**Kick-off: balancing arm for machine loading**

Our customers still load machine tools by hand. They need a pneumatic balancing manipulator arm: air carries the weight, while one operator grips a part and steers it. We plan 120 a year. It is a middle-priced product, so cost matters, but not ahead of safety.

**The work**
- Dry, block-shaped parts up to 50 kg, 200 mm high, with flat parallel sides 250 to 280 mm apart, gripped from above. A job has one part weight; a fitter resets the arm between jobs.
- Pick-up and set-down surfaces lie 400 to 1,100 mm above the floor, up to 1.8 m from the arm's main axis at every height.
- 40 lifts an hour, two shifts. A 1 m lift takes 3 s at most.
- The operator may walk round the arm in the same direction all day.
- Starting a balanced load takes 50 N at most, in any direction.

**The place**
- Indoor machine shop with metal dust. Compressed air at 0.5 to 0.7 MPa; no electricity.
- 600 x 600 mm of concrete floor, which may be drilled. Nothing may hang from the roof.
- Ducts at 3.2 m. The arm's rear may sweep 550 mm from its axis.
- 350 kg at most, for the customers' lifting gear.

**Safety**
- The grip holds twice the part's weight.
- If the supply fails or a hose comes off, the load stays up and gripped. Nobody can release a hanging part.
- Parked, the arm resists 80 N sideways at the tool.
- A careless 200 N shove on handle or load bends nothing.
- The air system follows ISO 4414, with lockable shut-off and venting.

We have the usual machine builder's shop: machining, sheet and plate work, fabrication, finishing and assembly. Foundries, forges, moulders, extruders, heat treaters, platers and component dealers are within reach.

**Design reasoning**

## What hangs on the arm

I estimate 92 kg of elbow, forearm, post and clamp beyond the bars, plus 11 kg as the bars' share. With the part that is 153 kg, or 1.5 kN at the elbow.

I draw the arm with a 1,240 mm inner link and a 920 mm forearm, 2,160 mm in all. Three cases size it:

- **Stretched out:** about 2.8 kN m tips the column, and 0.94 kN m bends the elbow.
- **Forearm abeam:** the same 0.94 kN m twists the inner link.
- **Shove:** 200 N at the jaw tips, 0.9 m below the wrist, gives 0.18 kN m there.

A loose base 600 mm wide would need 2,800 / (9.81 x 0.3) = 950 kg to stand. The 500 mm base plate is therefore anchored with eight M16 studs.

## One pressure for every height

| Way to carry the weight | At the brief's limits | Verdict |
|---|---|---|
| Counterweight on a 415 mm tail | 1.5 kN x 1,240 / 415 = 4.5 kN, or 457 kg | Too heavy; can't follow a part being gripped |
| Carriage on a vertical track | 2.8 kN m over 300 mm puts 9 kN on each roller set | Long machined track, open to metal dust |
| Parallelogram, cylinder pulling on a tail | 4.5 kN pull | Chosen |

The parallelogram keeps the elbow upright, so the forearm's position doesn't change the lifting moment. The cylinder stands almost vertical, its foot pin 350 mm behind the axis. Its lever then shrinks with the load's own lever. At 0.40 MPa it balances 1,518 N at the bottom, 1,532 N level and 1,548 N at the top, which is within ±15 N.

A 300 mm tail would need 6.2 kN. A 550 mm tail would sweep past the rear limit with its rod eye. At 415 mm, a 125 mm bore with a 32 mm rod pulls 5.7 kN at 0.5 MPa. A 100 mm bore with a 25 mm rod pulls 3.7 kN, which is too little.

The 375 mm stroke swings the bars from 24.6° below level to 29.1° above, and lifts the tool 1,120 mm.

## The bar that is also the lever

Upper bar and tail are one 60.3 mm square tube, with no butt weld in it. At the pivot, 4.59 kN x 414 mm on 18,400 mm³ gives 103 MPa with a 6.35 mm wall; 4.76 mm would give 126 MPa. Between empty and loaded the stress changes by only 33 MPa, which matters at this lift count. The lower bar has no tail and keeps the thinner wall.

Each pivot has two needle bearings on a hardened 25 mm pin. The pin load reaches about 13 kN with a shove; one bearing is rated 45 kN static. Acetal collars take side thrust, with 1 mm of play in the fork.

## Turning freely, then staying put

Plain bushes at the column would drag with 2 x 17 kN x 0.1 x 35 mm = 119 N m, or 55 N at the tool. That alone exceeds the effort limit. All three vertical axes get opposed taper rollers, with their load centres spread outward.

| Axis | Needed | Available at 0.5 MPa |
|---|---|---|
| Slew | 17 kN per bearing (2.8 kN m / 162 mm); hold 173 N m | 32014 pair, over 150 kN static each; brake 234 N m |
| Lift | 1.86 kN m, level | 2.37 kN m |
| Elbow | 11 kN per bearing; hold 74 N m | 32010 pair, over 80 kN static each; brake 96 N m |
| Post | 5 kN per bearing | 32007 pair, over 50 kN static each; no brake |
| Clamp | 700 N for twice the weight | 1,056 N |

The brakes are air calipers on 300 mm discs. A fixed caliper with one piston would bend its disc, so each caliper floats on two pins and brings a second lining up from below.

The column's bracket stands 18 mm over its disc, which would let a finger in beside the lining. A folded 3 mm sheet, welded under the bracket, closes its front and flanks down to 3 mm over the disc. The flanks end about 10 mm short of the column, some 50 mm from the lining; ISO 13857 asks for at least 80 mm behind such a gap, so the flanks must run on until it is under 8 mm. Below the disc, the anvil leaves only 4.5 mm.

Slew is endless, through a rotary union. The elbow turns 310° between polyurethane buffers, and the post 301° between welded stops.

## Gripping, and refusing to let go

Two 40 mm cylinders pull one jaw toward a fixed one. Dry rubber at an assumed friction of 0.7 holds 2 x 0.7 x 1,056 = 1,480 N, three times the part's weight. The offset pull loads each of four rail carriages with about 1.25 kN, against 11.4 kN rated. The pads open from 240 to 290 mm. Two jack screws level the clamp once.

Control is all air:

- Two regulators give 0.27 MPa empty and 0.40 MPa loaded; for a lighter job the fitter resets the second. The higher one needs a stalled jaw and a part on a contact valve.
- "Release" first lowers the load. The jaw opens only after the cylinder has stood under 0.28 MPa for 0.5 s.
- Near the bottom, the cylinder's cushion could carry a load unseen. A roller valve under the lower bar therefore blocks opening over the lowest 110 mm or so.
- A blocking valve on the cylinder's port traps its air if the supply or pilot line fails. An air fuse shuts if the lift hose comes off. Check valves keep air in clamp and brakes if the supply fails.

## Pieces for 120 arms a year

This volume doesn't repay castings or press tools. Flat plates and stock tube cover nearly everything.

| Pieces | Material | Process | What it asks of the shape |
|---|---|---|---|
| Plates, cheeks, flanges, jaws | S235, some S355 | Laser; thickest by plasma | Flat outlines; fits reamed after welding |
| Column tubes, bars, forearm, post | S355 tube | Saw, drill; the hand hole milled | Straight cuts, plates at the ends |
| Swivel housings | S355 hollow bar | Turn, grind | Bearing seats open to both ends |
| Swivel shafts | C45 | Turn, weld with preheat, grind; the column's is ground before welding | Weld kept away from the seats |
| Pivot pins | 16MnCr5 | Turn, case-harden, grind | Centres in both ends |
| Control box, valve plate | DC01; 5052 aluminium | Laser; the box folded | Lips folded before the sides |
| Pivot collars; jaw pads | Acetal; NBR | Turn; cut from strip | Short runs, no mould |

Cylinders, bearings, rails, valves, the 11 L reservoir and fittings are bought.

## Air lines, assembly and service

A 12 mm supply tube rises through the hollow column shaft. Twelve small tubes enter a 28 mm conduit that runs under bar and forearm, with loops at elbow and post; four of them leave it on the way.

The pedestal is anchored first. The column swivel and mast follow, then head, bars, elbow head, lift cylinder, elbow swivel with forearm, and the post with clamp and handle. Reservoir and control box come last, and then the pressures are set.

A hand hole in the pedestal reaches the rotary union. The valves come out of the box on one plate.

## Verdicts, and where it is weak

| Target | Verdict |
|---|---|
| 50 kg | Met by calculation: 1.90 kN available at the weakest height, 1.5 kN needed |
| Parts 250 to 280 mm wide | Met: 240 to 290 mm; the contact button leaves about 7 mm in all at 280 |
| Surfaces 400 to 1,100 mm | To be tested; jaw tips release from about 305 to 1,314 mm, so over a 200 mm part on the highest surface they have 14 mm to spare, less the arm's sag; if that takes it all, the mast must be longer |
| 1.8 m reach | Met: 2.00 m at the top, the worst height |
| Repeated full turns | Met: the slew has no stop, and its air passes the rotary union |
| 1 m in 3 s | To be tested; 500 L/min should give 0.43 m/s, or 2.3 s |
| 50 N to start | To be tested; geometry takes 15 N, so cylinder friction must stay near 100 N |
| 40 lifts an hour, two shifts | To be tested; fatigue decides, at the pivot's welds and in the pedestal, where each full turn reverses 2.8 kN m / 84,800 mm³ = 33 MPa, and nearly twice that beside the hand hole; the life of both has to be worked out first |
| Floor, rear sweep, ducts | Met: 500 of 600 mm, about 465 of 550 mm, 2.86 of 3.2 m with the elbow raised |
| 350 kg | Met on an estimate of 270 kg; weigh the first arm |
| Air only, 0.5 to 0.7 MPa | Met as drawn: nothing is electric, the forces above are reached at 0.5 MPa, and the relief valve opens at 0.8, under the reservoir's 1.0 |
| Metal dust | To be tested; swivels have lip seals and pivots have collars, but the clamp's rails lie open and need covers if they wear |
| Twice the weight gripped | To be tested; 3 times if friction reaches 0.7 |
| Load stays up and gripped | Missed: if a clamp hose comes off, the grip is lost, as the clamp's cylinders have no check valves of their own. Each needs a pilot-operated one in its closing port, with a bleed that only a tool opens, for use once the part is set down; the pilot tubes from the opening ports, and room for them beside the clamp's other tubes, have to be worked out. A part of only a few kilograms can also be released while it hangs. Other faults to be tested |
| 80 N parked | To be tested on the post's axis; 105 N at a friction of 0.35 with air closing the calipers, to be worked out again for springs. Missed beside that axis, where the unbraked post turns. The wrist needs a third brake, its torque still to be worked out; it adds weight at the forearm's tip. With the post held, a push at the open clamp's corner, 0.25 m off that axis, asks 80 x (0.92 + 0.25) = 94 N m of the elbow's brake |
| 200 N shove | To be tested; 86 MPa if one leg of the handle loop takes it all |
| ISO 4414 | To be assessed; lockable dump valve, manual bleed and drain are fitted |
| Middle price | Not costed; pieces and bought units have to be priced for 120 a year before release |

I accept the first of these trade-offs; the others must be cured:

- Grip is by friction alone, so oily parts are excluded.
- The empty pressure lies only 0.01 MPa under the release threshold, so setting needs care, and very light parts aren't protected. "Release" must feed the cylinder less than the empty pressure, from a third regulator, with the threshold set between the two, clear of the cylinder's friction; a jaw closed on nothing then opens only when set down. The opening jaw must bring the empty pressure back, or the clamp drops onto the part; how far it still sinks is to be tested. The pressures, the valves that switch them and their room in the box have to be worked out.
- The dump valve leaves the calipers without air, and slew and elbow then swing freely. Springs must close all three brakes and air open them. The elbow's needs 0.96 kN for its 94 N m, but its cylinder opens with only 0.88 kN at 0.5 MPa and must grow; the other springs, and room for them all, have to be worked out.
- With the forearm folded back, clamp and handle can touch column and box. The elbow's buffers must stop it sooner, with room left for a hand; that costs reach close to the column, so the customers must first be asked how near to it they set parts down.
- The elbow's brake has no guard. It needs a sheet cover that keeps fingers away from the linings, and out of the stops and the narrow gap where the forearm passes under the caliper. Its shape has to be worked out together with the sooner stops and the larger brake cylinder.

I haven't drawn these six changes, nor the longer flanks of the column's guard, into the model that follows, and I won't release it for building until all seven are in.

design.py (build123d, millimetres) builds the pieces and their assembly, and ends with product, the parts list, where each made piece names the folder of its shop programs. Its other words: bodies: what moves as one, the first standing still; joins: how the copies of a body hold; joints: a tree, each at 0 in the pose drawn; stops: copies that meet at the end of a range; loops: pins that close a linkage; followers: pushed along until they touch; cables: drawn only; order: each copy with the way it comes from, and how far; show: about six seconds of the product at work; stands: false if it is held, hung or bolted down; mounted: what a wall, door or bench holds; yearly: how many are made in a year; spec: the ratings, loads, sizes and flows of such a product; drives: what moves each axis; tools: tool points with their payload. Part 1 of 4:

FILE: design.py
"""Pneumatic balancing manipulator arm, 50 kg: a slewing mast, a parallelogram that an air cylinder balances
a braked elbow, an underslung forearm, and a turning post with a handle and a plate clamp."""
import math
from collections import namedtuple

from build123d import *


# ---------------------------------------------------------------- stock and standards
T2, T3, T5, T6, T8, T10, T13, T16, T19, T25 = 1.52, 3.04, 4.76, 6.35, 7.94, 9.53, 12.7, 15.88, 19.05, 25.4  # plate
COLUMN_D, PEDESTAL_WALL, MAST_WALL = 139.7, 6.35, 4.76  # walls
HAND_HOLE = 105  # in the plates at both ends of the column, which vents it for welding and lets the supply tube be threaded
TUBE, TUBE_WALL, TUBE_R = 60.325, 4.76, 8  # square tube of bars, forearm and post
VENT = 4  # hole in the upper bar, which is welded shut
PITCH = {4: 0.7, 5: 0.8, 6: 1, 8: 1.25, 10: 1.5, 12: 1.75, 16: 2}
CLEAR = {4: 4.5, 5: 5.5, 6: 6.6, 8: 9, 10: 11, 12: 13.5, 16: 17.5}  # ISO 273 medium
CAP_HEAD = {4: (7, 3), 5: (8.5, 4), 6: (10, 5), 8: (13, 6), 10: (16, 8), 12: (18, 10), 16: (24, 14)}  # ISO 4762: head, key
NUT = {6: (10, 5.2), 8: (13, 6.8), 10: (16, 8.4), 12: (18, 10.8), 16: (24, 14.8)}  # ISO 4032: flats, height
HEX_HEAD = {6: 4, 10: 6.4, 12: 7.5}  # ISO 4017: height
WASHER_D, WASHER_T = 30, 3  # ISO 7089 M16
SUNK_HEAD = {5: (11.2, 3), 6: (13.44, 4), 8: (17.92, 5), 10: (22.4, 6)}  # ISO 10642: head, key
NYLON_NUT_H = {12: 14.4, 16: 19.6}  # ISO 7040
CENTRE_HOLE = 2.5  # depth, at 90 degrees
BREAK, EDGE, LEAD, THREAD_LEAD = 0.5, 0.8, 1, 1.5  # chamfers: thin rings, other edges, ends that enter a fit, threads
Pipe = namedtuple("Pipe", "d pitch length flats")
G8, G4, G2 = Pipe(9.73, 0.907, 6, 13), Pipe(13.16, 1.337, 7, 16), Pipe(20.96, 1.814, 9, 24)  # ISO 228 G1/8, G1/4 and G1/2
BULKHEAD, BULKHEAD_H, BULKHEAD_NUT = Pipe(22, 1, 22, 24), 16, (26, 2.5)  # M22 x 1 connector: G1/2 in its hexagon, a push-in socket at its other end

# ---------------------------------------------------------------- pose and ranges
SLEW, DIP, FOLD, TURN = -10, 24.6, 152, -120  # mast on base, bars below level, forearm on elbow, post on forearm
FOLD_LIMIT = 155
JAW_CLOSES, JAW_OPENS = 20, 30  # closed, the yoke stays a finger's 25 from the deck

# ---------------------------------------------------------------- pedestal
BASE, BASE_T, ANCHOR_SQUARE, ANCHOR_HOLE, ANCHOR_H = 500, T16, 430, 18, 80
GUSSET_FOOT, GUSSET_H, GUSSET_TOP, GUSSET_TOE, GUSSET_SNIPE = 92, 253, 24, 30, (10, 40)
PEDESTAL_H = 648
PEDESTAL_L = PEDESTAL_H - BASE_T - T16
INLET_H = 390  # air inlet at the back of the pedestal tube
HATCH, HATCH_H = (80, 120), 505  # hand hole over it, to the rotary union and its tube
HATCH_COVER, HATCH_SCREWS = (110, 168), 146  # along the arc, high

# ---------------------------------------------------------------- swivels
# Taper roller bearings to ISO 355, lip seals to DIN 3760, KM nuts and MB washers to ISO 2982
Taper = namedtuple("Taper", "name bore od width cup roller rollers angle grams")
LockNut = namedtuple("LockNut", "name d height pitch washer tab tab_in")
Flange = namedtuple("Flange", "d t circle bolts screw")
Step = namedtuple("Step", "d length")
# gap: from the housing's mouth to the shaft's flange; spread: between the cups; proud: the least thread past the nut; root: the steps of the shaft's end that is welded
Swivel = namedtuple("Swivel", "bearing nut flange seal_d seal_w spread housing_d housing_l throat spigot gap proud root")
MAST_COLLAR, MAST_PILOT = Step(COLUMN_D, 8), Step(127.5, 22)  # the mast stands on the collar; the pilot enters the tightest tube
ELBOW_SHANK, ELBOW_HEAD, ELBOW_PILOT = Step(60.5, T13), Step(82.55, 7.5), Step(45, 7)  # the flange lies on the head, which is welded within the disc
WRIST_ROOT = Step(35, 18)  # ends short of the forearm, also with plates rolled thin
MAST_BEVEL, WRIST_BEVEL = 4, 6  # grooves for the welds
COLUMN = Swivel(Taper("32014", 70, 110, 25, 19, 9.6, 26, 16.2, 840), LockNut("14", 92, 12, 2, 1.5, 8, 3.5), Flange(250, T16, 204, 8, 16),
                seal_d=90, seal_w=12, spread=112, housing_d=140, housing_l=183, throat=101.6, spigot=126, gap=11, proud=2, root=(MAST_COLLAR, MAST_PILOT))
ELBOW = Swivel(Taper("32010", 50, 80, 20, 15.5, 7, 25, 15.8, 370), LockNut("10", 70, 11, 1.5, 1.25, 6, 2.5), Flange(212, T13, 184, 6, 12),
               seal_d=60, seal_w=8, spread=47, housing_d=108, housing_l=97, throat=73.025, spigot=92, gap=7, proud=2, root=(ELBOW_SHANK, ELBOW_HEAD, ELBOW_PILOT))
WRIST = Swivel(Taper("32007", 35, 62, 18, 14, 6.4, 21, 16.8, 220), LockNut("7", 52, 8, 1.5, 1.25, 6, 2.5), Flange(155, T10, 124, 6, 10),
               seal_d=45, seal_w=8, spread=5, housing_d=76, housing_l=49, throat=57.15, spigot=70, gap=6, proud=1.5, root=(WRIST_ROOT,))
PILOT, PILOT_PLAY, RECESS = 4, 0.5, 6  # a spigot's length in its mate, its play, the depth of a blind register
SHAFT_FIT, BORE_FIT = -0.015, -0.022  # g6 on shafts, where the load stands still and the cones slide; N7 in bores
RUN_OUT = Step(0.5, 2)  # a seal's land is left so much thicker next to its flange, out of the wheel's way
EASE, EASE_RAMP = 0.5, 2  # a shaft is thinner between its seats
TAB_PLAY, AIR_WAY = 0.5, 44.45  # under the washer's tab; bore of the column shaft
CAP_D, CAP_CIRCLE, CAP_SCREWS, CAP_TAP, CAP_HOLE = 125, 118, 4, 9, 22.5  # the grease cap under the column's bearings holds the rotary union
UNION_BODY, UNION_SOCKET = 20, 24  # heights
DISC_D, DISC_BORE, DISC_CIRCLE, DISC_SCREWS, DISC_TAP = 300, 100, 125, 6, 14
# A lug of the elbow shaft's flange, and a block on it, meet a buffer on either side of the caliper's guide
ELBOW_STOP_ROOT, ELBOW_STOP_TIP, BUFFER = 90, 148, (40, 22, 25)
STOP_R, STOP_HALF, STOP_PLAY, STOP_AT = 51, 15, 1.5, 30  # two sectors, behind the wrist's housing and under its shaft's flange

# ---------------------------------------------------------------- calipers: origin on the disc under the plunger, x outward
# A caliper floats on two pins: once the plunger is on the disc, the cylinder lifts bridge, pins and anvil to the disc's underside.
Compact = namedtuple("Compact", "bore body length holes screw rod rod_out flats thread port grams")  # ISO 21287, stroke 10
# guide_z, guide_t: underside and height of what is welded on, and guides plunger and pins
Caliper = namedtuple("Caliper", "cylinder radius angle width end guide_z guide_t bridge_t anvil_t pin_at pin_d pin_hole screw plunger_d flats lining_d")
COLUMN_CALIPER = Caliper(Compact(80, 95.5, 64, 72, 8, 20, 9, 17, 12, 10.5, 1400), radius=133, angle=92, width=76, end=74, guide_z=18, guide_t=T25, bridge_t=T13,
                         anvil_t=T13, pin_at=(58, 20), pin_d=22.225, pin_hole=22.5, screw=10, plunger_d=35, flats=30, lining_d=32)
ELBOW_CALIPER = Caliper(Compact(50, 65.5, 55, 46.5, 6, 16, 8, 13, 10, 8.2, 570), radius=140, angle=92, width=66, end=64, guide_z=2.6, guide_t=T25 + T13, bridge_t=T10,
                        anvil_t=T8, pin_at=(45, 19), pin_d=15.875, pin_hole=16.2, screw=8, plunger_d=25, flats=22, lining_d=20)
GUIDE_FRONT, GUIDE_NOSE, GUIDE_NOSE_W = -27, 47, 36  # the elbow's guide has a narrow nose, which carries the buffers
PLUNGER_PLAY, PLUNGER_STUD, FLATS_L, LINING_T, BRAKE_GAP, BRAKE_SINK = 0.08, 13, 8, 3, 1.5, 4
KEY_Z, KEY_L, KEY_W, KEY_PLAY = 26, 50, 6.35, 0.3  # the tip of a screw in the column's bracket keeps the plunger from turning
GUARD_W, GUARD_L, GUARD_EDGE, GUARD_GAP = 71, 134, 0.5, 3  # a folded sheet under the column's bracket keeps fingers from the linings

# ---------------------------------------------------------------- mast and head
MAST_L = 1037
OUTLET_Z, OUTLET_AT, OUTLET_GROOVE = 1290, 70, 5.7  # where the supply leaves the mast
RING_BORE, RING_LUG = 50, 8  # a ring in the mast takes the pull of the shelf's rib off the wall; its lugs are dressed to the tube at hand
HEAD_PLATE, HEAD_BOLTS, CORNER_R = 200, 164, 15
CHEEK_GAP, HEAD_W, HEAD_H, HEAD_PIVOT, BAR_SPACING = 96, 185, 398, 284, 178
HEAD_SPACERS = [(-63, 371), (0, 371), (63, 371), (0, 38)]
ELBOW_W, ELBOW_PIVOT, ELBOW_TIP_R, ELBOW_TAPER, ELBOW_BLEND = 145, 313, 48, 16, 200
ELBOW_SPACERS = [(0, ELBOW_PIVOT - BAR_SPACING / 2), (0, ELBOW_PIVOT - BAR_SPACING * 3 / 2)]
SPACER_D, SPACER_TAP = 19.05, 22
# At the bottom of the lift, from before the piston enters its cushion, the lower bar presses a valve between the head's cheeks
LIMIT, LIMIT_X, LIMIT_SCREWS, LIMIT_PORTS = (24, 56, 22), 50, [(0, -21), (0, 21)], (-7, 7)
LIMIT_NECK, LIMIT_STEM, LIMIT_ROLLER, LIMIT_PRESSED, LIMIT_TRAVEL = Step(14, 10), Step(8, 34), Step(12, 5), 9, 11

# ---------------------------------------------------------------- parallelogram
BAR_L, TAIL_L = 1240, 415
LEVER_WALL = 6.35  # the upper bar and its tail are one tube, which carries the lifting moment with 103 MPa at the pivot
BAR_END, TAIL_END, FORK_L = 32, 365, 130  # a bar's end past its pivot, the tail's end and its fork
BOSS_D, BOSS_L, BOSS_HOLE, BOSS_END = 41.275, 90, 41.5, Step(40, 7)  # a sleeve that is welded through the bar's sides
NEEDLE_BORE, NEEDLE_OD, NEEDLE_W, NEEDLES, NEEDLE_D, NEEDLE_SINK = 25, 32, 26, 24, 2.5, 1  # HK2526, 45 kN static against 13 at most
PIN_D, BOSS_SEAT = NEEDLE_BORE + SHAFT_FIT, NEEDLE_OD - 0.04  # g6, and R6 as for a thin housing
PIN_L, PIN_END = CHEEK_GAP + 2 * T13, 20.5
FORK_PLAY = 1  # between the cheeks, over boss and both collars
COLLAR_D, COLLAR_LIP, COLLAR_SKIRT, COLLAR_LEAD, COLLAR_PLAY = 46, (CHEEK_GAP - FORK_PLAY - BOSS_L) / 2, 6, 2, 0.1
EYE_COLLAR_D, STUD_D = 36, 16

# ---------------------------------------------------------------- lift cylinder: 125 x 375, origin at its lower pin
SHELF_Z, SHELF_L, SHELF_W, RIB_L, RIB_H = 1165, 403, 100, 318, 100
LIFT_X, LUG_H, LUG_W = 350, 52, 80
EYE_R, EYE_H, EYE_W, EYE_PLAY = 30, 48, 104, 0.5
CLEVIS_D, CLEVIS_L, CLEVIS_END, CLEVIS_PLAY = 25, TUBE + 2 * (T10 + EYE_PLAY), 25, 0.04
WASHER_SEAT, STUD_RELIEF, RELIEF_W = 1.5, 13, 3
BUSH_OD, BUSH_L, BUSH_FLANGE, BUSH_T = 28, 16.5, 35, 1.5  # ISO 3547 flanged bush
LIFT_BORE, LIFT_STROKE, LIFT_ROD, LIFT_CAP, LIFT_CAP_H, LIFT_TIES, LIFT_NOSE = 125, 375, 32, 140, 48, 110, (60, 45)  # ISO 15552
LIFT_BODY = 160 + LIFT_STROKE
PISTON_H, CUSHION_D, CUSHION_L, ROD_THREAD, ROD_THREAD_L = LIFT_BODY - 2 * LIFT_CAP_H - LIFT_STROKE, 42, 28, 27, 54
PISTON_GROOVES = [(3, LIFT_BORE - 14, 8), (PISTON_H - 11, LIFT_BORE - 14, 8), (PISTON_H / 2 - 5, LIFT_BORE - 5, 10)]  # two seals, the guide ring
ROD_END_H, ROD_END_W, ROD_END_BORE, ROD_END_TAP, ROD_END_IN, BALL_D, JAM_NUT_H = 110, 37, 30, 51, 40, 50.8, 13.5  # ISO 8139

# ---------------------------------------------------------------- forearm, post, levelling joint: depths below the post's flange face
FOREARM_L, FOREARM_HEEL, FOREARM_TIP = 920, 45, 30
POST_END, TILT_Z, TILT_HOLE, BLOCK_TOP, TOOL_Z = 465, 445, 12.2, 472, 565
BLOCK_L, BLOCK_T, BLOCK_TAP = TOOL_Z - BLOCK_TOP - 2 * T10, 38.1, 14  # solid bar between the hangers
SLEEVE_HOLE = 19.1  # the tilt bolt clamps a sleeve that is welded through the post
EAR_L, EAR_W, EAR_Z, JACK_X, JACK_L = 38, 44, 453, 53, 50
HANGER_W, HANGER_TOP, HANGER_END, HANGER_SCREWS = 62, 20, 96, (57, 74)  # from the tilt bolt
TOOL_FLANGE, TOOL_BOLTS = (102, 130), (78, 104)
NECK, NECK_L = (50.8, 101.6), 87

# ---------------------------------------------------------------- clamp: origin on the deck under the post, the jaw opens toward +y
DECK_W, DECK_FRONT, DECK_BACK = 200, -190, 140
JAW_W, JAW_H, FIXED_JAW_Y, MOVING_JAW_Y = 190, 208, -155, 130  # their inner faces
JAW_RIB_X, JAW_RIB_TOP, JAW_RIB_TIP = 55, 25, 6
JAW_HOLES = {8: [(x, 156) for x in (-78, -25, 25, 78)], 5.2: [(0, 122), *[(x, y) for x in (-78, 78) for y in (46, 122)]]}  # spare, from the tip
# The clamp is rated for dry parts. Rubber of 60 Shore grips them with a friction of 0.7 or more: 1480 N at 0.5 MPa, three times the payload
PAD_W, PAD_H, PAD_T, PAD_PLACES, PAD_BORE, PAD_PLAY = 46, 40, 6, (46, 144), 12, 0.5  # two pads a jaw, far apart against tipping
RAMP, RAMP_TIP = 25, 1  # plate and pads lead a part in at this angle, from the jaw's tip
GRIP_Z = sum(PAD_PLACES) / 2
RAIL_X, RAIL_Y, RAIL_L, RAIL_PITCH, RAIL_SIZE, RAIL_H = 72, 35, 210, 60, 15, 28  # size 15 profile rails
CARRIAGE_Y, CARRIAGE_HOLES, CARRIAGE = (5, 72), 26, (34, 61.4)
SEAT, RAIL_SEAT_W, CARRIAGE_SEAT_W, SEAT_R = 1, 20, 38, 8  # milled after welding; each rail lies against its seat's inner wall
SLIDE_FRONT, YOKE_Y, YOKE_EAR, YOKE_DIP = -15, 185, 16, 32  # the ears stand so far above the rods; the yoke dips between them
YOKE_LIP, YOKE_SET_L = 8, 20  # the yoke runs on under the slide plate, for a fillet on either side; the set screws in its ears
SLIDE_GAP = RAIL_H - 2 * SEAT
MOVING_JAW_H = JAW_H - SLIDE_GAP - T10
GRIP_BORE, GRIP_ROD, GRIP_AXIS, GRIP_CAP, GRIP_CAP_L, GRIP_BODY, GRIP_NOSE = 40, 16, 36, 54, 33, 105 + JAW_CLOSES + JAW_OPENS, (35, 21)  # ISO 15552
GRIP_FEET, GRIP_FOOT_T, GRIP_FOOT_HOLE, STROKE_NUT = (36, GRIP_BODY + 56), 4.5, 10, (26, 55)
# A gripped part presses the button of a valve behind the moving jaw
CONTACT, CONTACT_SCREWS, CONTACT_PORTS = (56, 34, 22), [(-21, 0), (21, 0)], [(-7, 0), (7, 0)]
CONTACT_D, CONTACT_HOLE, CONTACT_DOME, CONTACT_STEM, CONTACT_PROUD, CONTACT_TRAVEL = 24, 26, 3.5, Step(8, 10), 3, 4

# ---------------------------------------------------------------- handle: origin amid the loop's top, -z down its legs
HANDLE_Z, HANDLE_X, HANDLE_LEAN = 288, 262, 29
CLAMP_PLATE, CLAMP_BOLTS = (100, 110), (80, 70)
HANDLE_ARM, HANDLE_ARM_L, HANDLE_RIB = 38.1, 246, (60, 30)
LOOP_D, LOOP_WALL, LOOP_W, LOOP_H, LOOP_R = 25.4, 2, 260, 345, 50.8
PANEL_TOP, PANEL_H, PANEL_DEPTH = 112, 150, 24
STATION, STATION_AT, STATION_SCREWS = (70, 150, 80), (-40, 12), (44, 90)  # across, along, high; place on the panel
LEVER_VALVE, LEVER_VALVE_AT, LEVER_SCREWS = (30, 80, 62), (50, 5), 56
BUTTON_PITCH, BUTTON_COLLAR, STOP_D = 44, Step(30, 8), 40
# Push-in sockets in their upper ends: across, high, tube
STATION_PORTS = {"supply": (-6, 56, 4), "grip": (6, 56, 4), "gripped": (-6, 44, 4), "release": (6, 44, 4), "held": (-20, 20, 4), "run": (20, 20, 4)}
LEVER_PORTS = {"in": (0, 14, 4), "out": (0, 44, 4)}

# ---------------------------------------------------------------- reservoir, air unit, control box
TANK_D, TANK_SHELL, TANK_DISH, TANK_WALL, TANK_Y, TANK_Z = 192, 344, 50, 2.5, -232, 1628
TANK_BOSSES, BOSS_OUT, TANK_OUTLET = (108, 2, -102), 8, (135, -50)  # outlet at the back: angle and height
SADDLE_W, TANK_SADDLE_L, TANK_SCREW_Y, TANK_FEET, TANK_FOOT_T, SADDLE_TAP = 90, 112, 96, 236, 6, 18
TANK_SADDLE_W = SADDLE_W - 0.4  # goes between the reservoir's feet
AIR_UNIT, AIR_UNIT_H, AIR_UNIT_Y, AIR_UNIT_Z, AIR_JOINT, AIR_SCREWS, BOWL_H = 54, 72, -70, 1705, 12, 52, 104
AIR_BRACKET, BOWL_THREAD, BOWL_NECK = (115, 72), 46, 8  # the bowls screw in
BOX_W, BOX_H, BOX_D, BOX_LIP, BOX_Y, BOX_Z, COVER_RIM = 300, 420, 220, 20, 95, 1560, 18
COVER_W, COVER_H = BOX_W + 4 * T2 + 1, BOX_H + 4 * T2 + 1  # its bends clear the shell's edges
BOX_RAIL, BOX_SCREWS = (285, 25), (250, 362)
COVER_SCREWS, CLINCH_HOLE = (278, 340), 6.4
VALVE_PLATE, VALVE_PLATE_SCREWS, STANDOFF, VALVE_H = (250, 340), (230, 310), 10, 45
GROMMET_HOLE, GROMMET_BORE, GLAND_HOLE = 20, 15, 33
FLOOR_HOLES = {"feed": (85, 150), "lift": (40, 165), "pilot": (-55, 150), "gland": (45, 105)}  # across, from the back
# Valves on the plate: size, place, half the screws' spacing, and push-in ports (x, y, tube)
Valve = namedtuple("Valve", "size at screws ports")
MANIFOLD = Valve((220, 30), (0, -125), 102, {"feed": (82, 0, 12), "booster": (54, 0, 12), "run": (30, 0, 4), "empty": (12, 0, 4), "loaded": (-6, 0, 4),
                                             "clamp": (-26, 0, 6), "brakes": (-50, 0, 6), "sensor": (-80, 0, 4)})
REGULATOR = Valve((60, 64), (55, 105), 23, {"in": (14, -23, 4), "out": (-14, -23, 4)})
SELECTOR = Valve((96, 28), (-40, 50), 42, {"empty": (27, 0, 4), "out": (9, 0, 4), "pilot": (-9, 0, 4), "loaded": (-27, 0, 4)})
SET_DOWN = Valve((84, 28), (64, 50), 36, {"in": (20, 0, 4), "sense": (0, 0, 4), "out": (-20, 0, 4)})
BOOSTER = Valve((84, 64), (62, -6), 35, {"in": (16, 16, 12), "out": (-16, 16, 12), "pilot": (0, -18, 4)})
CLAMP_VALVE = Valve((110, 40), (-55, 6), 48, {"grip": (34, 0, 4), "close": (17, 0, 6), "in": (0, 0, 6), "open": (-17, 0, 6), "opening": (-17, -13, 4),
                                              "release": (-34, 0, 4)})
GRIP_SENSOR = Valve((70, 26), (-78, -38), 30, {"out": (15, 0, 4), "sense": (0, 0, 4), "in": (-15, 0, 4)})
BRAKE_VALVE = Valve((120, 36), (-55, -82), 54, {"pilot": (38, -8, 4), "through": (38, 8, 4), "elbow off": (19, -8, 6), "column off": (19, 8, 6), "in": (0, 0, 6),
                                                "elbow on": (-19, -8, 6), "column on": (-19, 8, 6)})
LOW_PRESSURE = Valve((64, 26), (70, -84), 27, {"out": (10, 0, 4), "in": (-10, 0, 4)})
BLOCKING_BODY, BLOCKING_AT, BLOCKING_FOOT = (56, 88, 50), (-8, 42), -16  # across, along the cylinder, out; its middle; its lower end
BLOCKING_SENSE, BLOCKING_PILOT, BLOCKING_KNEE = -24, (-3, 66, 9), 14  # places of its 4 mm sockets
FUSE_L, DUMP_L = 52, 52  # from seat to mouth
PORT_H = 10
CONDUIT_D, CLIP_AXIS, CLIP_FOOT = 28, 25, 4
BAR_CLIPS, FOREARM_CLIPS, HANDLE_CLIP = (240, 610, 970), (233, 452, 679), 120
SPLITTER_L, SPLITTER_PITCH, SPLITTER_PLACES = 40, 12, [(-182, 12, -414), (-142, 32, -416)]  # from the post's flange
FITTING_L = {6: 18, 12: 28}  # push-in fittings by tube: from the seat, or from an elbow's knee, to the mouth
KNEE_H = {6: 14.5, 12: 19}

# ---------------------------------------------------------------- sizes that follow
UP, DOWN = (Align.CENTER, Align.CENTER, Align.MIN), (Align.CENTER, Align.CENTER, Align.MAX)
FROM_X, FROM_Y = (Align.MIN, Align.CENTER), (Align.CENTER, Align.MIN)
CUT = Mode.SUBTRACT
FLIP, STAND, LIE = Rot(180, 0, 0), Rot(90, 0, 0), Rot(0, 90, 0)  # z goes to -z, to -y, to +x


def sin(angle):
    return math.sin(math.radians(angle))


def cos(angle):
    return math.cos(math.radians(angle))


def asin(ratio):
    return math.degrees(math.asin(ratio))


def tan(angle):
    return math.tan(math.radians(angle))


def polar(radius, angle):
    return radius * cos(angle), radius * sin(angle)


def circle_of(d, count, start=0):
    return [polar(d / 2, start + 360 * k / count) for k in range(count)]


def corners(across, along, x=0, y=0):
    return [(x + i * across / 2, y + j * along / 2) for j in (-1, 1) for i in (-1, 1)]


def bolts_of(flange, start=0):
    return circle_of(flange.circle, flange.bolts, start)


def stack(s):
    """Depths from a housing's mouth: first cone's back, first cup's back, second cup's back, second cone's back, shaft's end, joint face."""
    cone = s.seal_w + 3
    cup = cone + s.bearing.width
    far_cone = cup + s.spread + s.bearing.width
    end = math.ceil(far_cone + s.nut.washer + s.nut.height + s.proud)
    return namedtuple("Stack", "cone cup far_cup far_cone end face")(cone, cup, cup + s.spread, far_cone, end, s.housing_l + s.flange.t)


def caliper_pins(c):
    return [(c.pin_at[0], k * c.pin_at[1]) for k in (-1, 1)]


def caliper_levels(c):
    """Heights over the disc: the bridge's underside and the cylinder's; and the lengths of pins and plunger."""
    bridge = c.guide_z + c.guide_t
    shoulder = bridge + c.bridge_t - c.cylinder.rod_out
    return namedtuple("Levels", "bridge cylinder pin_l plunger_l")(bridge, bridge + c.bridge_t, bridge - ANVIL_Z, shoulder - LINING_T - BRAKE_GAP)


ANCHORS = [(i * ANCHOR_SQUARE / 2, j * ANCHOR_SQUARE / 2) for j in (-1, 0, 1) for i in (-1, 0, 1) if i or j]
TURN_LIMIT = 180 - 2 * STOP_HALF + asin(STOP_PLAY * sin(STOP_HALF) / STOP_R)
CAP_PLACES = circle_of(CAP_CIRCLE, CAP_SCREWS, 45)
POST_BOLTS = bolts_of(WRIST.flange, 30)
BLOCK_SCREWS = [TILT_Z + z - BLOCK_TOP - T10 for z in HANGER_SCREWS]
AIR_BRACKET_SCREWS = [(AIR_UNIT_Y / 2, k * AIR_SCREWS / 2) for k in (-1, 1)]
BOX_RAIL_SCREWS = [(k * BOX_SCREWS[0] / 2, 0) for k in (-1, 1)]
RAIL_SCREWS = [(x, RAIL_Y + RAIL_PITCH * (k - 1.5)) for x in (-RAIL_X, RAIL_X) for k in range(4)]
CARRIAGES = [(x, y) for x in (-RAIL_X, RAIL_X) for y in CARRIAGE_Y]
CARRIAGE_SCREWS = [p for x, y in CARRIAGES for p in corners(CARRIAGE_HOLES, CARRIAGE_HOLES, x, y)]
SLIDE_HOLES = [(x, y) for x in (-RAIL_X / 2, RAIL_X / 2) for y in CARRIAGE_Y]  # for the fixture on which its seats are milled
GRIP_SCREWS = [p for x in (-RAIL_X, RAIL_X) for p in corners(*GRIP_FEET, x)]
RAIL_SEAT_X, RAIL_SEAT_END = RAIL_X + (RAIL_SEAT_W - RAIL_SIZE) / 2, RAIL_Y - RAIL_L / 2 - SEAT_R
CARRIAGE_SEAT_END = CARRIAGE_Y[1] + CARRIAGE[1] / 2 + SEAT_R
PAD_HOLES = [(0, y) for y in PAD_PLACES]
JAW_CONTACT_SCREWS = [(x, y + GRIP_Z) for x, y in CONTACT_SCREWS]
HATCH_PLACES = [k * HATCH_SCREWS / 2 for k in (-1, 1)]
GRIP_PORTS = [k * (GRIP_BODY - GRIP_CAP_L) / 2 for k in (-1, 1)]
STROKE_NUT_Z = GRIP_BODY / 2 + GRIP_NOSE[1] + JAW_OPENS  # the nut meets the nose when the jaw is open
PANEL_SCREWS = corners(*STATION_SCREWS, *STATION_AT) + [(LEVER_VALVE_AT[0], LEVER_VALVE_AT[1] + k * LEVER_SCREWS / 2) for k in (-1, 1)]
AIR_UNIT_L = 2 * AIR_UNIT + AIR_JOINT
AIR_HALVES = [(0, k * (AIR_UNIT + AIR_JOINT) / 2) for k in (-1, 1)]
TANK_PORTS = [Pos(0, -TANK_D / 2 - BOSS_OUT, z) * STAND for z in TANK_BOSSES] + [
    Rot(0, 0, TANK_OUTLET[0]) * Pos(TANK_D / 2 + BOSS_OUT, 0, TANK_OUTLET[1]) * LIE, Pos(0, 0, -TANK_SHELL / 2 - TANK_DISH - BOSS_OUT) * FLIP]
SECOND_REGULATOR = REGULATOR._replace(at=(-REGULATOR.at[0], REGULATOR.at[1]))
VALVES = [MANIFOLD, REGULATOR, SECOND_REGULATOR, SELECTOR, SET_DOWN, BOOSTER, CLAMP_VALVE, GRIP_SENSOR, BRAKE_VALVE, LOW_PRESSURE]
VALVE_SCREWS = [(v.at[0] + k * v.screws, v.at[1]) for v in VALVES for k in (-1, 1)]
ANVIL_Z = -T8 - BRAKE_GAP - LINING_T  # the lower end of a caliper's pins
KEYWAY_END = KEY_Z - LINING_T - 3 * BRAKE_GAP  # from the plunger's face
EYE_COLLAR_L, EYE_SPIGOT = TUBE / 2 - EYE_PLAY - 1, (ROD_END_BORE - CLEVIS_PLAY, ROD_END_W / 2 - 1)
BLOCKING_KNEE_AT = Pos(*BLOCKING_PILOT) * Rot(0, 0, 220) * LIE
CONTACT_TIP = T10 + T6 + PAD_T + CONTACT_PROUD  # from the back of the jaw
HEAD_LIMIT_SCREWS = [(x + LIMIT_X, y) for x, y in LIMIT_SCREWS]
LIMIT_ROLLER_Z = HEAD_PIVOT - BAR_SPACING - (TUBE + LIMIT_ROLLER.d) / 2 / cos(DIP) - LIMIT_X * tan(DIP)  # over the head plate, under the lower bar

DISC_Z = PEDESTAL_H + stack(COLUMN).face
MAST_Z = DISC_Z + COLUMN.gap + MAST_COLLAR.length
HEAD_Z = MAST_Z + MAST_L + T13
PIVOT_Z = HEAD_Z + T13 + HEAD_PIVOT
LIFT_Z = SHELF_Z + LUG_H
LIFT_BASE = EYE_H + T25
LIFT_TOP = LIFT_BASE + LIFT_BODY


def lift_line(dip):
    """The cylinder's length from pin to pin, and its lean toward the mast, with the bars so far below level."""
    dx, dz = LIFT_X - TAIL_L * cos(dip), PIVOT_Z + TAIL_L * sin(dip) - LIFT_Z
    return math.hypot(dx, dz), math.degrees(math.atan2(dx, dz))


def dip_at(length):
    """How far the bars lie below level when the cylinder is so long."""
    span = math.hypot(LIFT_X, PIVOT_Z - LIFT_Z)
    return asin(LIFT_X / span) + asin((length**2 - span**2 - TAIL_L**2) / (2 * TAIL_L * span))


LIFT_L, LIFT_LEAN = lift_line(DIP)
LIFT_RANGE = DIP - dip_at(LIFT_L - LIFT_STROKE)  # the piston meets a cap at both ends
PISTON_Z = LIFT_TOP - LIFT_CAP_H - PISTON_H
ROD_TIP = LIFT_L - PISTON_Z - ROD_END_H + ROD_END_IN  # above the piston's underside


# ================================================================ features that many pieces share
def holes(d, points):
    """In a sketch: round holes."""
    with Locations(*points):
        Circle(d / 2, mode=CUT)


def tapped(d, depth):
    """In a part, at the current places: a blind thread down -z, drilled three pitches deeper."""
    core, pitch = d - PITCH[d], PITCH[d]
    Cylinder(d / 2, depth, align=DOWN, mode=CUT)
    Cylinder(core / 2, depth + 3 * pitch, align=DOWN, mode=CUT)
    with Locations((0, 0, -depth - 3 * pitch)):
        Cone(0, core / 2, 0.3 * core, align=DOWN, mode=CUT)


def rims(builder, radius, z):
    """The round edges of that radius at that height."""
    return builder.edges().filter_by(GeomType.CIRCLE).filter_by(lambda e: abs(e.radius - radius) < 1e-3 and abs(e.arc_center.Z - z) < 1e-3)


def box_section(w, h, wall, r):
    with BuildSketch() as section:
        RectangleRounded(w, h, r)
        RectangleRounded(w - 2 * wall, h - 2 * wall, r - wall, mode=CUT)
    return section.sketch


def square_tube(start, end, wall=TUBE_WALL):
    """The arm's tube along x."""
    with BuildPart() as tube:
        extrude(Plane.YZ.offset(start) * box_section(TUBE, TUBE, wall, TUBE_R), amount=end - start)
    return tube.part


def flange(f, bore, t=None, start=0):
    with BuildPart() as ring:
        with BuildSketch():
            Circle(f.d / 2)
            if bore:
                Circle(bore / 2, mode=CUT)
            holes(CLEAR[f.screw], bolts_of(f, start))
        extrude(amount=t or f.t)
    return ring.part


def blind_flange(s, start=0):
    """Closes a housing's far end, and takes its spigot in a register."""
    with BuildPart() as cap:
        add(flange(s.flange, 0, T13, start))
        with Locations((0, 0, T13)):
            Cylinder((s.spigot + PILOT_PLAY) / 2, RECESS, align=DOWN, mode=CUT)
        chamfer(rims(cap, (s.spigot + PILOT_PLAY) / 2, T13), BREAK)
    return cap.part


def saddle(width, length, tube_d, r=3):
    """Outline of a plate that is coped to a tube about the origin, and reaches out along x."""
    with BuildSketch() as outline:
        Rectangle(length, width, align=FROM_X)
        if r:
            fillet(outline.vertices().group_by(Axis.X)[-1], r)
        Circle(tube_d / 2, mode=CUT)
        Rectangle(math.sqrt(tube_d**2 - width**2) / 2 + 2, width, align=FROM_X, mode=CUT)  # blunts the horns
    return outline.sketch


def drilled_plate(size, r, t, patterns):
    with BuildPart() as plate:
        with BuildSketch():
            RectangleRounded(*size, r)
            for d, points in patterns.items():
                holes(d, points)
        extrude(amount=t)
    return plate.part


def rib(foot, height, top, toe, t):
    """A tapered stiffener: square corner at the origin, foot along x, height along y."""
    with BuildPart() as web:
        with BuildSketch():
            Polygon((0, 0), (foot, 0), (foot, toe), (top, height), (0, height), align=None)
        extrude(amount=t)
    return web.part


def sleeve(od, bore, length, edge=BREAK):
    with BuildPart() as ring:
        Cylinder(od / 2, length, align=UP)
        Cylinder(bore / 2, length, align=UP, mode=CUT)
        if edge:
            chamfer(ring.edges().filter_by(GeomType.CIRCLE), edge)
    return ring.part


def pillar(d, length, screw, depth):
    """Round bar with a thread in each end."""
    with BuildPart() as rod:
        Cylinder(d / 2, length)
        chamfer(rod.edges().filter_by(GeomType.CIRCLE), BREAK)
        with Locations(Pos(0, 0, length / 2), Pos(0, 0, -length / 2) * FLIP):
            tapped(screw, depth)
    return rod.part


# ================================================================ pedestal
def make_base_plate():
    return drilled_plate((BASE, BASE), 5, BASE_T, {ANCHOR_HOLE: ANCHORS, HAND_HOLE: [(0, 0)]})


def make_gusset():
    with BuildPart() as gusset:
        with BuildSketch():
            Polygon((GUSSET_SNIPE[0], 0), (GUSSET_FOOT, 0), (GUSSET_FOOT, GUSSET_TOE), (GUSSET_TOP, GUSSET_H), (0, GUSSET_H), (0, GUSSET_SNIPE[1]), align=None)
        extrude(amount=T13)
    return gusset.part


def make_pedestal_tube():
    with BuildPart() as tube:
        add(sleeve(COLUMN_D, COLUMN_D - 2 * PEDESTAL_WALL, PEDESTAL_L, 0))
        with Locations(Pos(0, 0, INLET_H) * STAND):
            Cylinder(BULKHEAD.d / 2, COLUMN_D, align=DOWN, mode=CUT)  # tapped M22 x 1 for the inlet
        with BuildSketch(Plane.XZ):
            with Locations((0, HATCH_H)):
                SlotOverall(HATCH[1], HATCH[0], rotation=90)
                with Locations(*[(0, z) for z in HATCH_PLACES]):
                    Circle(3)  # tapped M6
        extrude(amount=-COLUMN_D, mode=CUT)
    return tube.part


def make_hatch_cover():
    half = math.degrees(HATCH_COVER[0] / (COLUMN_D + T2))
    with BuildPart() as cover:  # about the pedestal's axis, facing +y
        with BuildSketch(Plane.XY.offset(-HATCH_COVER[1] / 2)):
            Polygon((0, 0), polar(2 * COLUMN_D, 90 - half), polar(2 * COLUMN_D, 90 + half), align=None)
            Circle(COLUMN_D / 2 + T2, mode=Mode.INTERSECT)
            Circle(COLUMN_D / 2, mode=CUT)
        extrude(amount=HATCH_COVER[1])
        with Locations(*[Pos(0, 0, z) * STAND for z in HATCH_PLACES]):
            Cylinder(CLEAR[6] / 2, COLUMN_D, align=DOWN, mode=CUT)
    return cover.part


def make_column_flange():
    return flange(COLUMN.flange, COLUMN.spigot + PILOT_PLAY, start=22.5)


# ================================================================ swivels: z runs into the housing from its mouth
def housing(s):
    z, od = stack(s), s.bearing.od + BORE_FIT
    end = z.face + PILOT
    with BuildPart() as body:
        Cylinder(s.housing_d / 2, s.housing_l, align=UP)
        Cylinder(s.spigot / 2, end, align=UP)
        Cylinder(s.throat / 2, end, align=UP, mode=CUT)
        Cylinder(od / 2, z.cup, align=UP, mode=CUT)  # seat of seal and first cup
        with Locations((0, 0, z.far_cup)):
            Cylinder(od / 2, end, align=UP, mode=CUT)  # seat of the second cup
        chamfer(rims(body, od / 2, 0) + rims(body, od / 2, end) + rims(body, s.spigot / 2, end) + rims(body, s.housing_d / 2, 0), EDGE)
    return body.part


def shaft(s):
    z, d = stack(s), s.bearing.bore
    with BuildPart() as body:
        Cylinder((d + SHAFT_FIT) / 2, z.far_cone - 2, align=UP)  # seats of both cones
        with Locations((0, 0, z.end)):
            Cylinder(d / 2, z.end - z.far_cone + 2, align=DOWN)  # the nut's thread
        if s.spread > s.bearing.width:
            with BuildSketch(Plane.XZ):  # eased between the seats
                with Locations((d / 2, (z.cup + z.far_cup) / 2)):
                    Trapezoid(s.spread - 2 + 2 * EASE_RAMP, 2 * EASE, math.degrees(math.atan(EASE / EASE_RAMP)), rotation=90)
            revolve(axis=Axis.Z, mode=CUT)
        with Locations((0, 0, -s.gap)):
            Cylinder(s.seal_d / 2, s.gap + z.cone, align=UP)  # seal land and shoulder
            Cylinder((s.seal_d + RUN_OUT.d) / 2, RUN_OUT.length, align=UP)
        level = -s.gap
        for step in s.root:
            with Locations((0, 0, level)):
                Cylinder(step.d / 2, step.length, align=DOWN)
            level -= step.length
        chamfer(rims(body, d / 2, z.end), THREAD_LEAD)
        chamfer(rims(body, s.seal_d / 2, z.cone) + rims(body, s.root[-1].d / 2, level), LEAD)
        with BuildSketch(Plane.YZ.offset(d / 2 - s.nut.tab_in - TAB_PLAY)):  # slot for the washer's tab
            with Locations((0, z.end)):
                SlotCenterToCenter(2 * (z.end - z.far_cone + 1), s.nut.tab + 0.2, rotation=90)
        extrude(amount=s.nut.tab_in + TAB_PLAY, mode=CUT)
    return body.part


def make_column_housing():
    with BuildPart() as body:
        add(housing(COLUMN))
        with Locations(*[Pos(*p) * FLIP for p in circle_of(DISC_CIRCLE, DISC_SCREWS)]):
            tapped(6, DISC_TAP)
        with Locations(*[(*p, stack(COLUMN).face + PILOT) for p in CAP_PLACES]):
            tapped(4, CAP_TAP)
    return body.part


def make_column_shaft():
    with BuildPart() as body:
        add(shaft(COLUMN))
        chamfer(rims(body, MAST_COLLAR.d / 2, -COLUMN.gap - MAST_COLLAR.length), MAST_BEVEL)
        Hole(AIR_WAY / 2)
    return body.part


def make_grease_cap():
    with BuildPart() as cap:
        with BuildSketch():
            Circle(CAP_D / 2)
            Circle(CAP_HOLE / 2, mode=CUT)
            with PolarLocations(CAP_D / 2, CAP_SCREWS, 45):
                SlotCenterToCenter(CAP_D - CAP_CIRCLE, CLEAR[4], mode=CUT)
        extrude(amount=T3)
    return cap.part


def make_column_disc():
    with BuildPart() as disc:
        with BuildSketch():
            Circle(DISC_D / 2)
            Circle(DISC_BORE / 2, mode=CUT)
        extrude(amount=T8)
        with Locations(*[(*p, T8) for p in circle_of(DISC_CIRCLE, DISC_SCREWS)]):
            CounterSinkHole(CLEAR[6] / 2, SUNK_HEAD[6][0] / 2, counter_sink_angle=90)  # ISO 10642 M6
    return disc.part


def make_elbow_housing():
    return housing(ELBOW)


def make_elbow_shaft():
    return shaft(ELBOW)


def make_elbow_head_flange():
    return blind_flange(ELBOW)


def make_elbow_housing_flange():
    return flange(ELBOW.flange, ELBOW.spigot + PILOT_PLAY)


def stop_lug():
    """Outline of the elbow's stop, about the shaft: it widens both ways from a neck, and its outer flanks lie on the buffers at the ends of the fold."""
    spare = 180 - FOLD_LIMIT
    neck = Vector(ELBOW_CALIPER.radius + GUIDE_FRONT - 1, -GUIDE_NOSE_W / 2 - BUFFER[2]).rotate(Axis.Z, spare)
    side = [(x, neck.Y + abs(x - neck.X) * tan(spare)) for x in (ELBOW_STOP_ROOT, neck.X, ELBOW_STOP_TIP)]
    with BuildSketch() as lug:
        Polygon(*[(x, -y) for x, y in side], *side[::-1], align=None)
        fillet(lug.vertices(), 3)
    return Rot(0, 0, ELBOW_CALIPER.angle + 180) * lug.sketch


def make_elbow_shaft_flange():
    with BuildPart() as ring:
        add(flange(ELBOW.flange, ELBOW_SHANK.d + PILOT_PLAY))
        extrude(stop_lug(), amount=ELBOW.flange.t)
    return ring.part


def make_elbow_stop_block():
    with BuildPart() as block:
        extrude(stop_lug(), amount=T13)
    return block.part


def make_elbow_disc():
    with BuildPart() as disc:
        with BuildSketch():
            Circle(DISC_D / 2)
            Circle(DISC_BORE / 2, mode=CUT)
            holes(CLEAR[12], bolts_of(ELBOW.flange))
        extrude(amount=T8)
    return disc.part


def make_forearm_flange():
    over_tube, *free = bolts_of(ELBOW.flange)
    with BuildPart() as ring:
        with BuildSketch():
            Circle(ELBOW.flange.d / 2)
            Circle((ELBOW_PILOT.d + PILOT_PLAY) / 2, mode=CUT)
            holes(CLEAR[12], free)
            holes(12, [over_tube])  # tapped through before welding, where the tube leaves no room for a nut
        extrude(amount=T16)
    return ring.part


def make_wrist_flange():
    bore = WRIST_ROOT.d + PILOT_PLAY
    with BuildPart() as ring:  # the bevels of a pair face each other: one is the groove of the shaft's weld, the other clears its crown
        add(flange(WRIST.flange, bore))
        chamfer(rims(ring, bore / 2, WRIST.flange.t), WRIST_BEVEL)
    return ring.part


def make_wrist_stop():
    with BuildPart() as stop:
        with BuildSketch():
            Polygon((0, 0), polar(2 * STOP_R, -STOP_HALF), polar(2 * STOP_R, STOP_HALF), align=None)
            Circle(STOP_R, mode=Mode.INTERSECT)
            Circle(WRIST.housing_d / 2, mode=CUT)
        extrude(amount=T16)
    return stop.part


def make_wrist_shaft():
    return shaft(WRIST)


def make_wrist_housing():
    return housing(WRIST)


def make_wrist_housing_flange():
    return flange(WRIST.flange, WRIST.spigot + PILOT_PLAY, start=30)


def make_post_flange():
    return blind_flange(WRIST, 30)


# ================================================================ calipers
def caliper_bracket(c, tube_d, t, bore):
    with BuildPart() as bracket:
        with BuildSketch():
            with Locations((-c.radius, 0)):
                add(saddle(c.width, c.radius + c.end, tube_d))
            Circle(bore / 2, mode=CUT)
            holes(c.pin_hole, caliper_pins(c))
        extrude(amount=t)
    return bracket.part


def caliper_outline(c, front, width):
    with BuildSketch() as outline:
        with Locations((front, 0)):
            RectangleRounded(c.end - front, width, 3, align=FROM_X)
    return outline.sketch


def caliper_bridge(c):
    half = math.ceil(c.cylinder.body / 2)
    with BuildPart() as bridge:
        with BuildSketch():
            add(caliper_outline(c, -half, 2 * half))
            Circle(c.plunger_d / 2 + 1, mode=CUT)
            holes(c.cylinder.screw, corners(c.cylinder.holes, c.cylinder.holes))  # tapped
            holes(CLEAR[c.screw], caliper_pins(c))
        extrude(amount=c.bridge_t)
    return bridge.part


def pin_tap(c):
    return 1.5 * c.screw + 3


def caliper_pin(c):
    return pillar(c.pin_d, caliper_levels(c).pin_l, c.screw, pin_tap(c))


def caliper_anvil(c):
    with BuildPart() as anvil:  # drawn upside down: its screws are sunk, for forearm and handle pass under them
        extrude(caliper_outline(c, -c.lining_d / 2 - 5, c.width), amount=c.anvil_t)
        with Locations(*[(*p, c.anvil_t) for p in caliper_pins(c)]):
            CounterSinkHole(CLEAR[c.screw] / 2, SUNK_HEAD[c.screw][0] / 2, counter_sink_angle=90)  # ISO 10642
    return anvil.part


def relief_d(d):
    """Of the groove at the end of a plunger's thread."""
    return round(d - 1.5 * PITCH[d], 1)


def brake_plunger(c):
    d, stud, length = c.plunger_d - PLUNGER_PLAY, c.cylinder.thread, caliper_levels(c).plunger_l
    with BuildPart() as plunger:
        Cylinder(d / 2, length, align=UP)
        Cylinder(stud / 2, length + PLUNGER_STUD, align=UP)  # screws into the cylinder's rod
        chamfer(rims(plunger, stud / 2, length + PLUNGER_STUD) + rims(plunger, d / 2, length), LEAD)
        chamfer(rims(plunger, d / 2, 0), EDGE)
        with Locations((0, 0, length)):
            add(sleeve(stud + 2, relief_d(stud), RELIEF_W, 0), mode=CUT)
        with Locations(*[(0, k * (c.flats + d) / 2, length) for k in (-1, 1)]):
            Box(d, d, FLATS_L, align=DOWN, mode=CUT)  # spanner flats
    return plunger.part


def make_column_brake_bracket():
    c = COLUMN_CALIPER
    with BuildPart() as bracket:
        add(caliper_bracket(c, COLUMN_D, c.guide_t, c.plunger_d))
        with Locations(Pos(0, 0, KEY_Z - c.guide_z) * STAND):
            Cylinder(3, c.width, align=UP, mode=CUT)  # tapped M6
    return bracket.part


def make_column_brake_guard():
    height = COLUMN_CALIPER.guide_z + T8  # from the disc's underside to the bracket
    with BuildPart() as guard:  # y up, z toward the column
        extrude(channel(GUARD_W, GUARD_L, T3), amount=height / 2, both=True)
        with Locations(Pos(0, T8 + GUARD_GAP - height / 2, COLUMN_CALIPER.radius + COLUMN_CALIPER.end - GUARD_EDGE) * STAND):
            Cylinder(DISC_D / 2 + GUARD_GAP, height, align=UP, mode=CUT)  # room for the disc
    return guard.part


def make_column_caliper_bridge():
    return caliper_bridge(COLUMN_CALIPER)


def make_column_caliper_pin():
    return caliper_pin(COLUMN_CALIPER)


def make_column_caliper_anvil():
    return caliper_anvil(COLUMN_CALIPER)


def make_column_brake_plunger():
    c, length = COLUMN_CALIPER, caliper_levels(COLUMN_CALIPER).plunger_l
    with BuildPart() as plunger:
        add(brake_plunger(c))
        with BuildSketch(Plane.XZ.offset(c.flats / 2)):  # the keyway runs on from a flat
            with Locations((0, length)):
                SlotCenterToCenter(2 * (length - KEYWAY_END), KEY_W, rotation=90)
        extrude(amount=c.plunger_d / 2, mode=CUT)
    return plunger.part


def make_elbow_brake_bracket():
    return caliper_bracket(ELBOW_CALIPER, ELBOW.housing_d, T13, ELBOW_CALIPER.plunger_d + 2)


def make_caliper_guide():
    c = ELBOW_CALIPER
    with BuildPart() as guide:
        with BuildSketch() as outline:
            add(caliper_outline(c, GUIDE_FRONT + GUIDE_NOSE, c.width))
            add(caliper_outline(c, GUIDE_FRONT - 3, GUIDE_NOSE_W))
            fillet(outline.vertices().filter_by(lambda v: abs(v.X - GUIDE_FRONT - GUIDE_NOSE) + abs(abs(v.Y) - GUIDE_NOSE_W / 2) < 0.01), 5)
            Circle(c.plunger_d / 2, mode=CUT)
            holes(c.pin_hole, caliper_pins(c))
        extrude(amount=T25)
    return guide.part


def make_elbow_caliper_bridge():
    return caliper_bridge(ELBOW_CALIPER)


def make_elbow_caliper_pin():
    return caliper_pin(ELBOW_CALIPER)


def make_elbow_caliper_anvil():
    return caliper_anvil(ELBOW_CALIPER)


def make_elbow_brake_plunger():
    return brake_plunger(ELBOW_CALIPER)


# ================================================================ mast and head
def make_mast():
    with BuildPart() as tube:
        add(sleeve(COLUMN_D, COLUMN_D - 2 * MAST_WALL, MAST_L, 0))
        with Locations(Pos(0, 0, OUTLET_Z - MAST_Z) * Rot(0, 0, OUTLET_AT) * LIE):
            Cylinder(GROMMET_HOLE / 2, COLUMN_D, align=UP, mode=CUT)
    return tube.part


def make_mast_ring():
    with BuildPart() as ring:
        with BuildSketch():
            with PolarLocations(0, 4):
                Rectangle(COLUMN_D, RING_LUG, align=FROM_X)
            Circle(COLUMN_D / 2 - MAST_WALL - 0.1, mode=Mode.INTERSECT)
            Circle(MAST_PILOT.d / 2)
            Circle(RING_BORE / 2, mode=CUT)
        extrude(amount=T6)
    return ring.part


def make_mast_plate():
    return drilled_plate((HEAD_PLATE, HEAD_PLATE), CORNER_R, T13, {CLEAR[12]: corners(HEAD_BOLTS, HEAD_BOLTS), HAND_HOLE: [(0, 0)]})


def make_head_plate():
    return drilled_plate((HEAD_PLATE, HEAD_PLATE), CORNER_R, T13, {CLEAR[12]: corners(HEAD_BOLTS, HEAD_BOLTS), 4: HEAD_LIMIT_SCREWS})  # tapped M4


def make_head_cheek():
    with BuildPart() as cheek:
        with BuildSketch() as outline:
            Rectangle(HEAD_W, HEAD_H, align=FROM_Y)
            fillet(outline.vertices().group_by(Axis.Y)[-1], CORNER_R)
            holes(NEEDLE_BORE, [(0, HEAD_PIVOT), (0, HEAD_PIVOT - BAR_SPACING)])
            holes(CLEAR[10], HEAD_SPACERS)
        extrude(amount=T13)
    return cheek.part

def make_elbow_cheek():
    half = ELBOW_W / 2
    apex = ELBOW_PIVOT + ELBOW_TIP_R / sin(ELBOW_TAPER)
    shoulder = apex - half * cos(ELBOW_TAPER) / sin(ELBOW_TAPER)
    with BuildPart() as cheek:
        with BuildSketch() as outline:
            Polygon((-half, 0), (half, 0), (half, shoulder), (0, apex), (-half, shoulder), align=None)
            fillet(outline.vertices().group_by(Axis.Y)[1], ELBOW_BLEND)
            fillet(outline.vertices().group_by(Axis.Y)[-1], ELBOW_TIP_R)
            holes(NEEDLE_BORE, [(0, ELBOW_PIVOT), (0, ELBOW_PIVOT - BAR_SPACING)])
            holes(CLEAR[10], ELBOW_SPACERS)
        extrude(amount=T13)
    return cheek.part


def make_cheek_spacer():
    return pillar(SPACER_D, CHEEK_GAP, 10, SPACER_TAP)


# ================================================================ parallelogram: x along the bar, y along its pivots
def bar(start, wall, clips=()):
    with BuildPart() as tube:
        add(square_tube(start, BAR_L + BAR_END, wall))
        with Locations(STAND, Pos(BAR_L, 0, 0) * STAND):
            Cylinder(BOSS_HOLE / 2, TUBE, mode=CUT)
        for x, d in [(x, 4) for x in clips] or [(BAR_L / 2, VENT)]:
            with Locations((x, 0, 0)):
                Cylinder(d / 2, TUBE, align=DOWN, mode=CUT)
    return tube.part


def make_upper_bar():
    return bar(-TAIL_END, LEVER_WALL)


def make_lower_bar():
    return bar(-BAR_END, TUBE_WALL, BAR_CLIPS)


def make_tube_cap():
    return drilled_plate((TUBE - 2, TUBE - 2), TUBE_R - 1, T5, {})


def make_tail_fork():
    with BuildPart() as fork:
        with BuildSketch():
            with Locations((FORK_L / 2, 0)):
                SlotCenterToCenter(FORK_L, TUBE - TUBE_R)
            Circle(EYE_R)
            Circle(CLEVIS_D / 2, mode=CUT)
        extrude(amount=T10)
    return fork.part


def make_pivot_boss():
    with BuildPart() as boss:
        Cylinder(BOSS_END.d / 2, BOSS_L)
        Cylinder(BOSS_D / 2, BOSS_L - 2 * BOSS_END.length)
        Hole(BOSS_SEAT / 2)  # one seat for both needle bearings; the room between them holds their grease
        chamfer([e for z in (-BOSS_L / 2, BOSS_L / 2) for d in (BOSS_END.d, BOSS_SEAT) for e in rims(boss, d / 2, z)], EDGE)
    return boss.part


def make_pivot_collar():
    with BuildPart() as collar:  # caps the boss's end, keeps dust from the needles, and leads the bar in between the cheeks
        Cylinder(COLLAR_D / 2, COLLAR_LIP, align=UP)
        Cylinder(COLLAR_D / 2, COLLAR_SKIRT, align=DOWN)
        chamfer(rims(collar, COLLAR_D / 2, COLLAR_LIP), COLLAR_LEAD)
        Cylinder((BOSS_END.d + COLLAR_PLAY) / 2, COLLAR_SKIRT, align=DOWN, mode=CUT)
        Hole(NEEDLE_BORE / 2 + COLLAR_PLAY)
        chamfer(rims(collar, (BOSS_END.d + COLLAR_PLAY) / 2, -COLLAR_SKIRT), BREAK)
    return collar.part


def stud_pin(d, body, end):
    """A pin about z = 0, with an M16 stud and a 90 degree centre at each end."""
    half = body / 2 + end
    with BuildPart() as pin:
        Cylinder(d / 2, body)
        chamfer(pin.edges().filter_by(GeomType.CIRCLE), EDGE)
        Cylinder(STUD_D / 2, 2 * half)
        chamfer(rims(pin, STUD_D / 2, half) + rims(pin, STUD_D / 2, -half), THREAD_LEAD)
        with Locations(Pos(0, 0, body / 2 + WASHER_SEAT), Pos(0, 0, -body / 2 - WASHER_SEAT) * FLIP):  # thread reliefs
            add(sleeve(d, STUD_RELIEF, RELIEF_W, 0), mode=CUT)
        with Locations(Pos(0, 0, half), Pos(0, 0, -half) * FLIP):
            Cone(0, CENTRE_HOLE, CENTRE_HOLE, align=DOWN, mode=CUT)
    return pin.part


def make_pivot_pin():
    return stud_pin(PIN_D, PIN_L, PIN_END)  # the needles run on it


# ================================================================ the lift cylinder's mounts
def make_shelf():
    with BuildPart() as shelf:
        extrude(saddle(SHELF_W, SHELF_L, COLUMN_D, 5), amount=T13)
    return shelf.part


def make_shelf_rib():
    return rib(RIB_L, RIB_H, 8, 8, T10)


def make_shelf_lug():
    with BuildPart() as lug:
        with BuildSketch():
            Rectangle(LUG_W, LUG_H, align=(Align.CENTER, Align.MAX))
            Circle(LUG_W / 2)
            Circle(CLEVIS_D / 2, mode=CUT)
        extrude(amount=T10)
    return lug.part


def make_cylinder_foot():
    return drilled_plate((LIFT_CAP, LIFT_CAP), 5, T25, {CLEAR[12]: corners(LIFT_TIES, LIFT_TIES)})


def make_cylinder_eye():
    flank = math.degrees(math.atan2(EYE_H, EYE_W / 2) - math.acos(EYE_R / math.hypot(EYE_H, EYE_W / 2)))
    x, y = polar(EYE_R, flank)  # where a flank runs into the round
    with BuildPart() as eye:
        with BuildSketch():
            Polygon((-x, y), (x, y), (EYE_W / 2, EYE_H), (-EYE_W / 2, EYE_H), align=None)
            Circle(EYE_R)
            Circle(BUSH_OD / 2, mode=CUT)
        extrude(amount=T16)
    return eye.part


def make_cylinder_pin():
    return stud_pin(CLEVIS_D - CLEVIS_PLAY, CLEVIS_L, CLEVIS_END)


def make_rod_end_collar():
    (d, length), bore = EYE_SPIGOT, CLEVIS_D + COLLAR_PLAY
    with BuildPart() as collar:  # its spigot enters the rod end's ball
        Cylinder(EYE_COLLAR_D / 2, EYE_COLLAR_L - length, align=UP)
        Cylinder(d / 2, EYE_COLLAR_L, align=UP)
        Hole(bore / 2)
        chamfer([e for size, z in ((EYE_COLLAR_D, 0), (bore, 0), (d, EYE_COLLAR_L), (bore, EYE_COLLAR_L)) for e in rims(collar, size / 2, z)], BREAK)
    return collar.part


# ================================================================ forearm, post and levelling joint
def make_forearm():
    with BuildPart() as tube:
        add(square_tube(-FOREARM_HEEL, FOREARM_L + FOREARM_TIP))
        with Locations(*[(x, 0, 0) for x in FOREARM_CLIPS]):
            Cylinder(2, TUBE, align=DOWN, mode=CUT)  # tapped M4
    return tube.part


def make_post():
    with BuildPart() as tube:
        add(square_tube(T13, POST_END))
        with Locations(Pos(TILT_Z, 0, 0) * STAND):
            Hole(SLEEVE_HOLE / 2)
    return tube.part


def make_post_sleeve():
    return sleeve(SPACER_D, TILT_HOLE, TUBE, 0)


def make_post_ear():
    with BuildPart() as ear:
        with BuildSketch() as outline:
            Rectangle(EAR_L, EAR_W, align=FROM_X)
            fillet(outline.vertices().group_by(Axis.X)[-1], 8)
            holes(10, [(JACK_X - TUBE / 2, 0)])  # tapped
        extrude(amount=T13)
    return ear.part


def make_hanger():
    with BuildPart() as hanger:
        with BuildSketch():
            with Locations((0, -HANGER_END)):
                RectangleRounded(HANGER_W, HANGER_TOP + HANGER_END, CORNER_R, align=FROM_Y)
            Circle(TILT_HOLE / 2, mode=CUT)
            holes(CLEAR[8], [(0, -z) for z in HANGER_SCREWS])
        extrude(amount=T10)
    return hanger.part


def make_tilt_block():
    with BuildPart() as block:
        Box(BLOCK_L, TUBE, BLOCK_T, align=(Align.MIN, Align.CENTER, Align.CENTER))
        with Locations(*[p for x in BLOCK_SCREWS for p in sides(Pos(x, 0, 0), TUBE / 2)]):
            tapped(8, BLOCK_TAP)
    return block.part
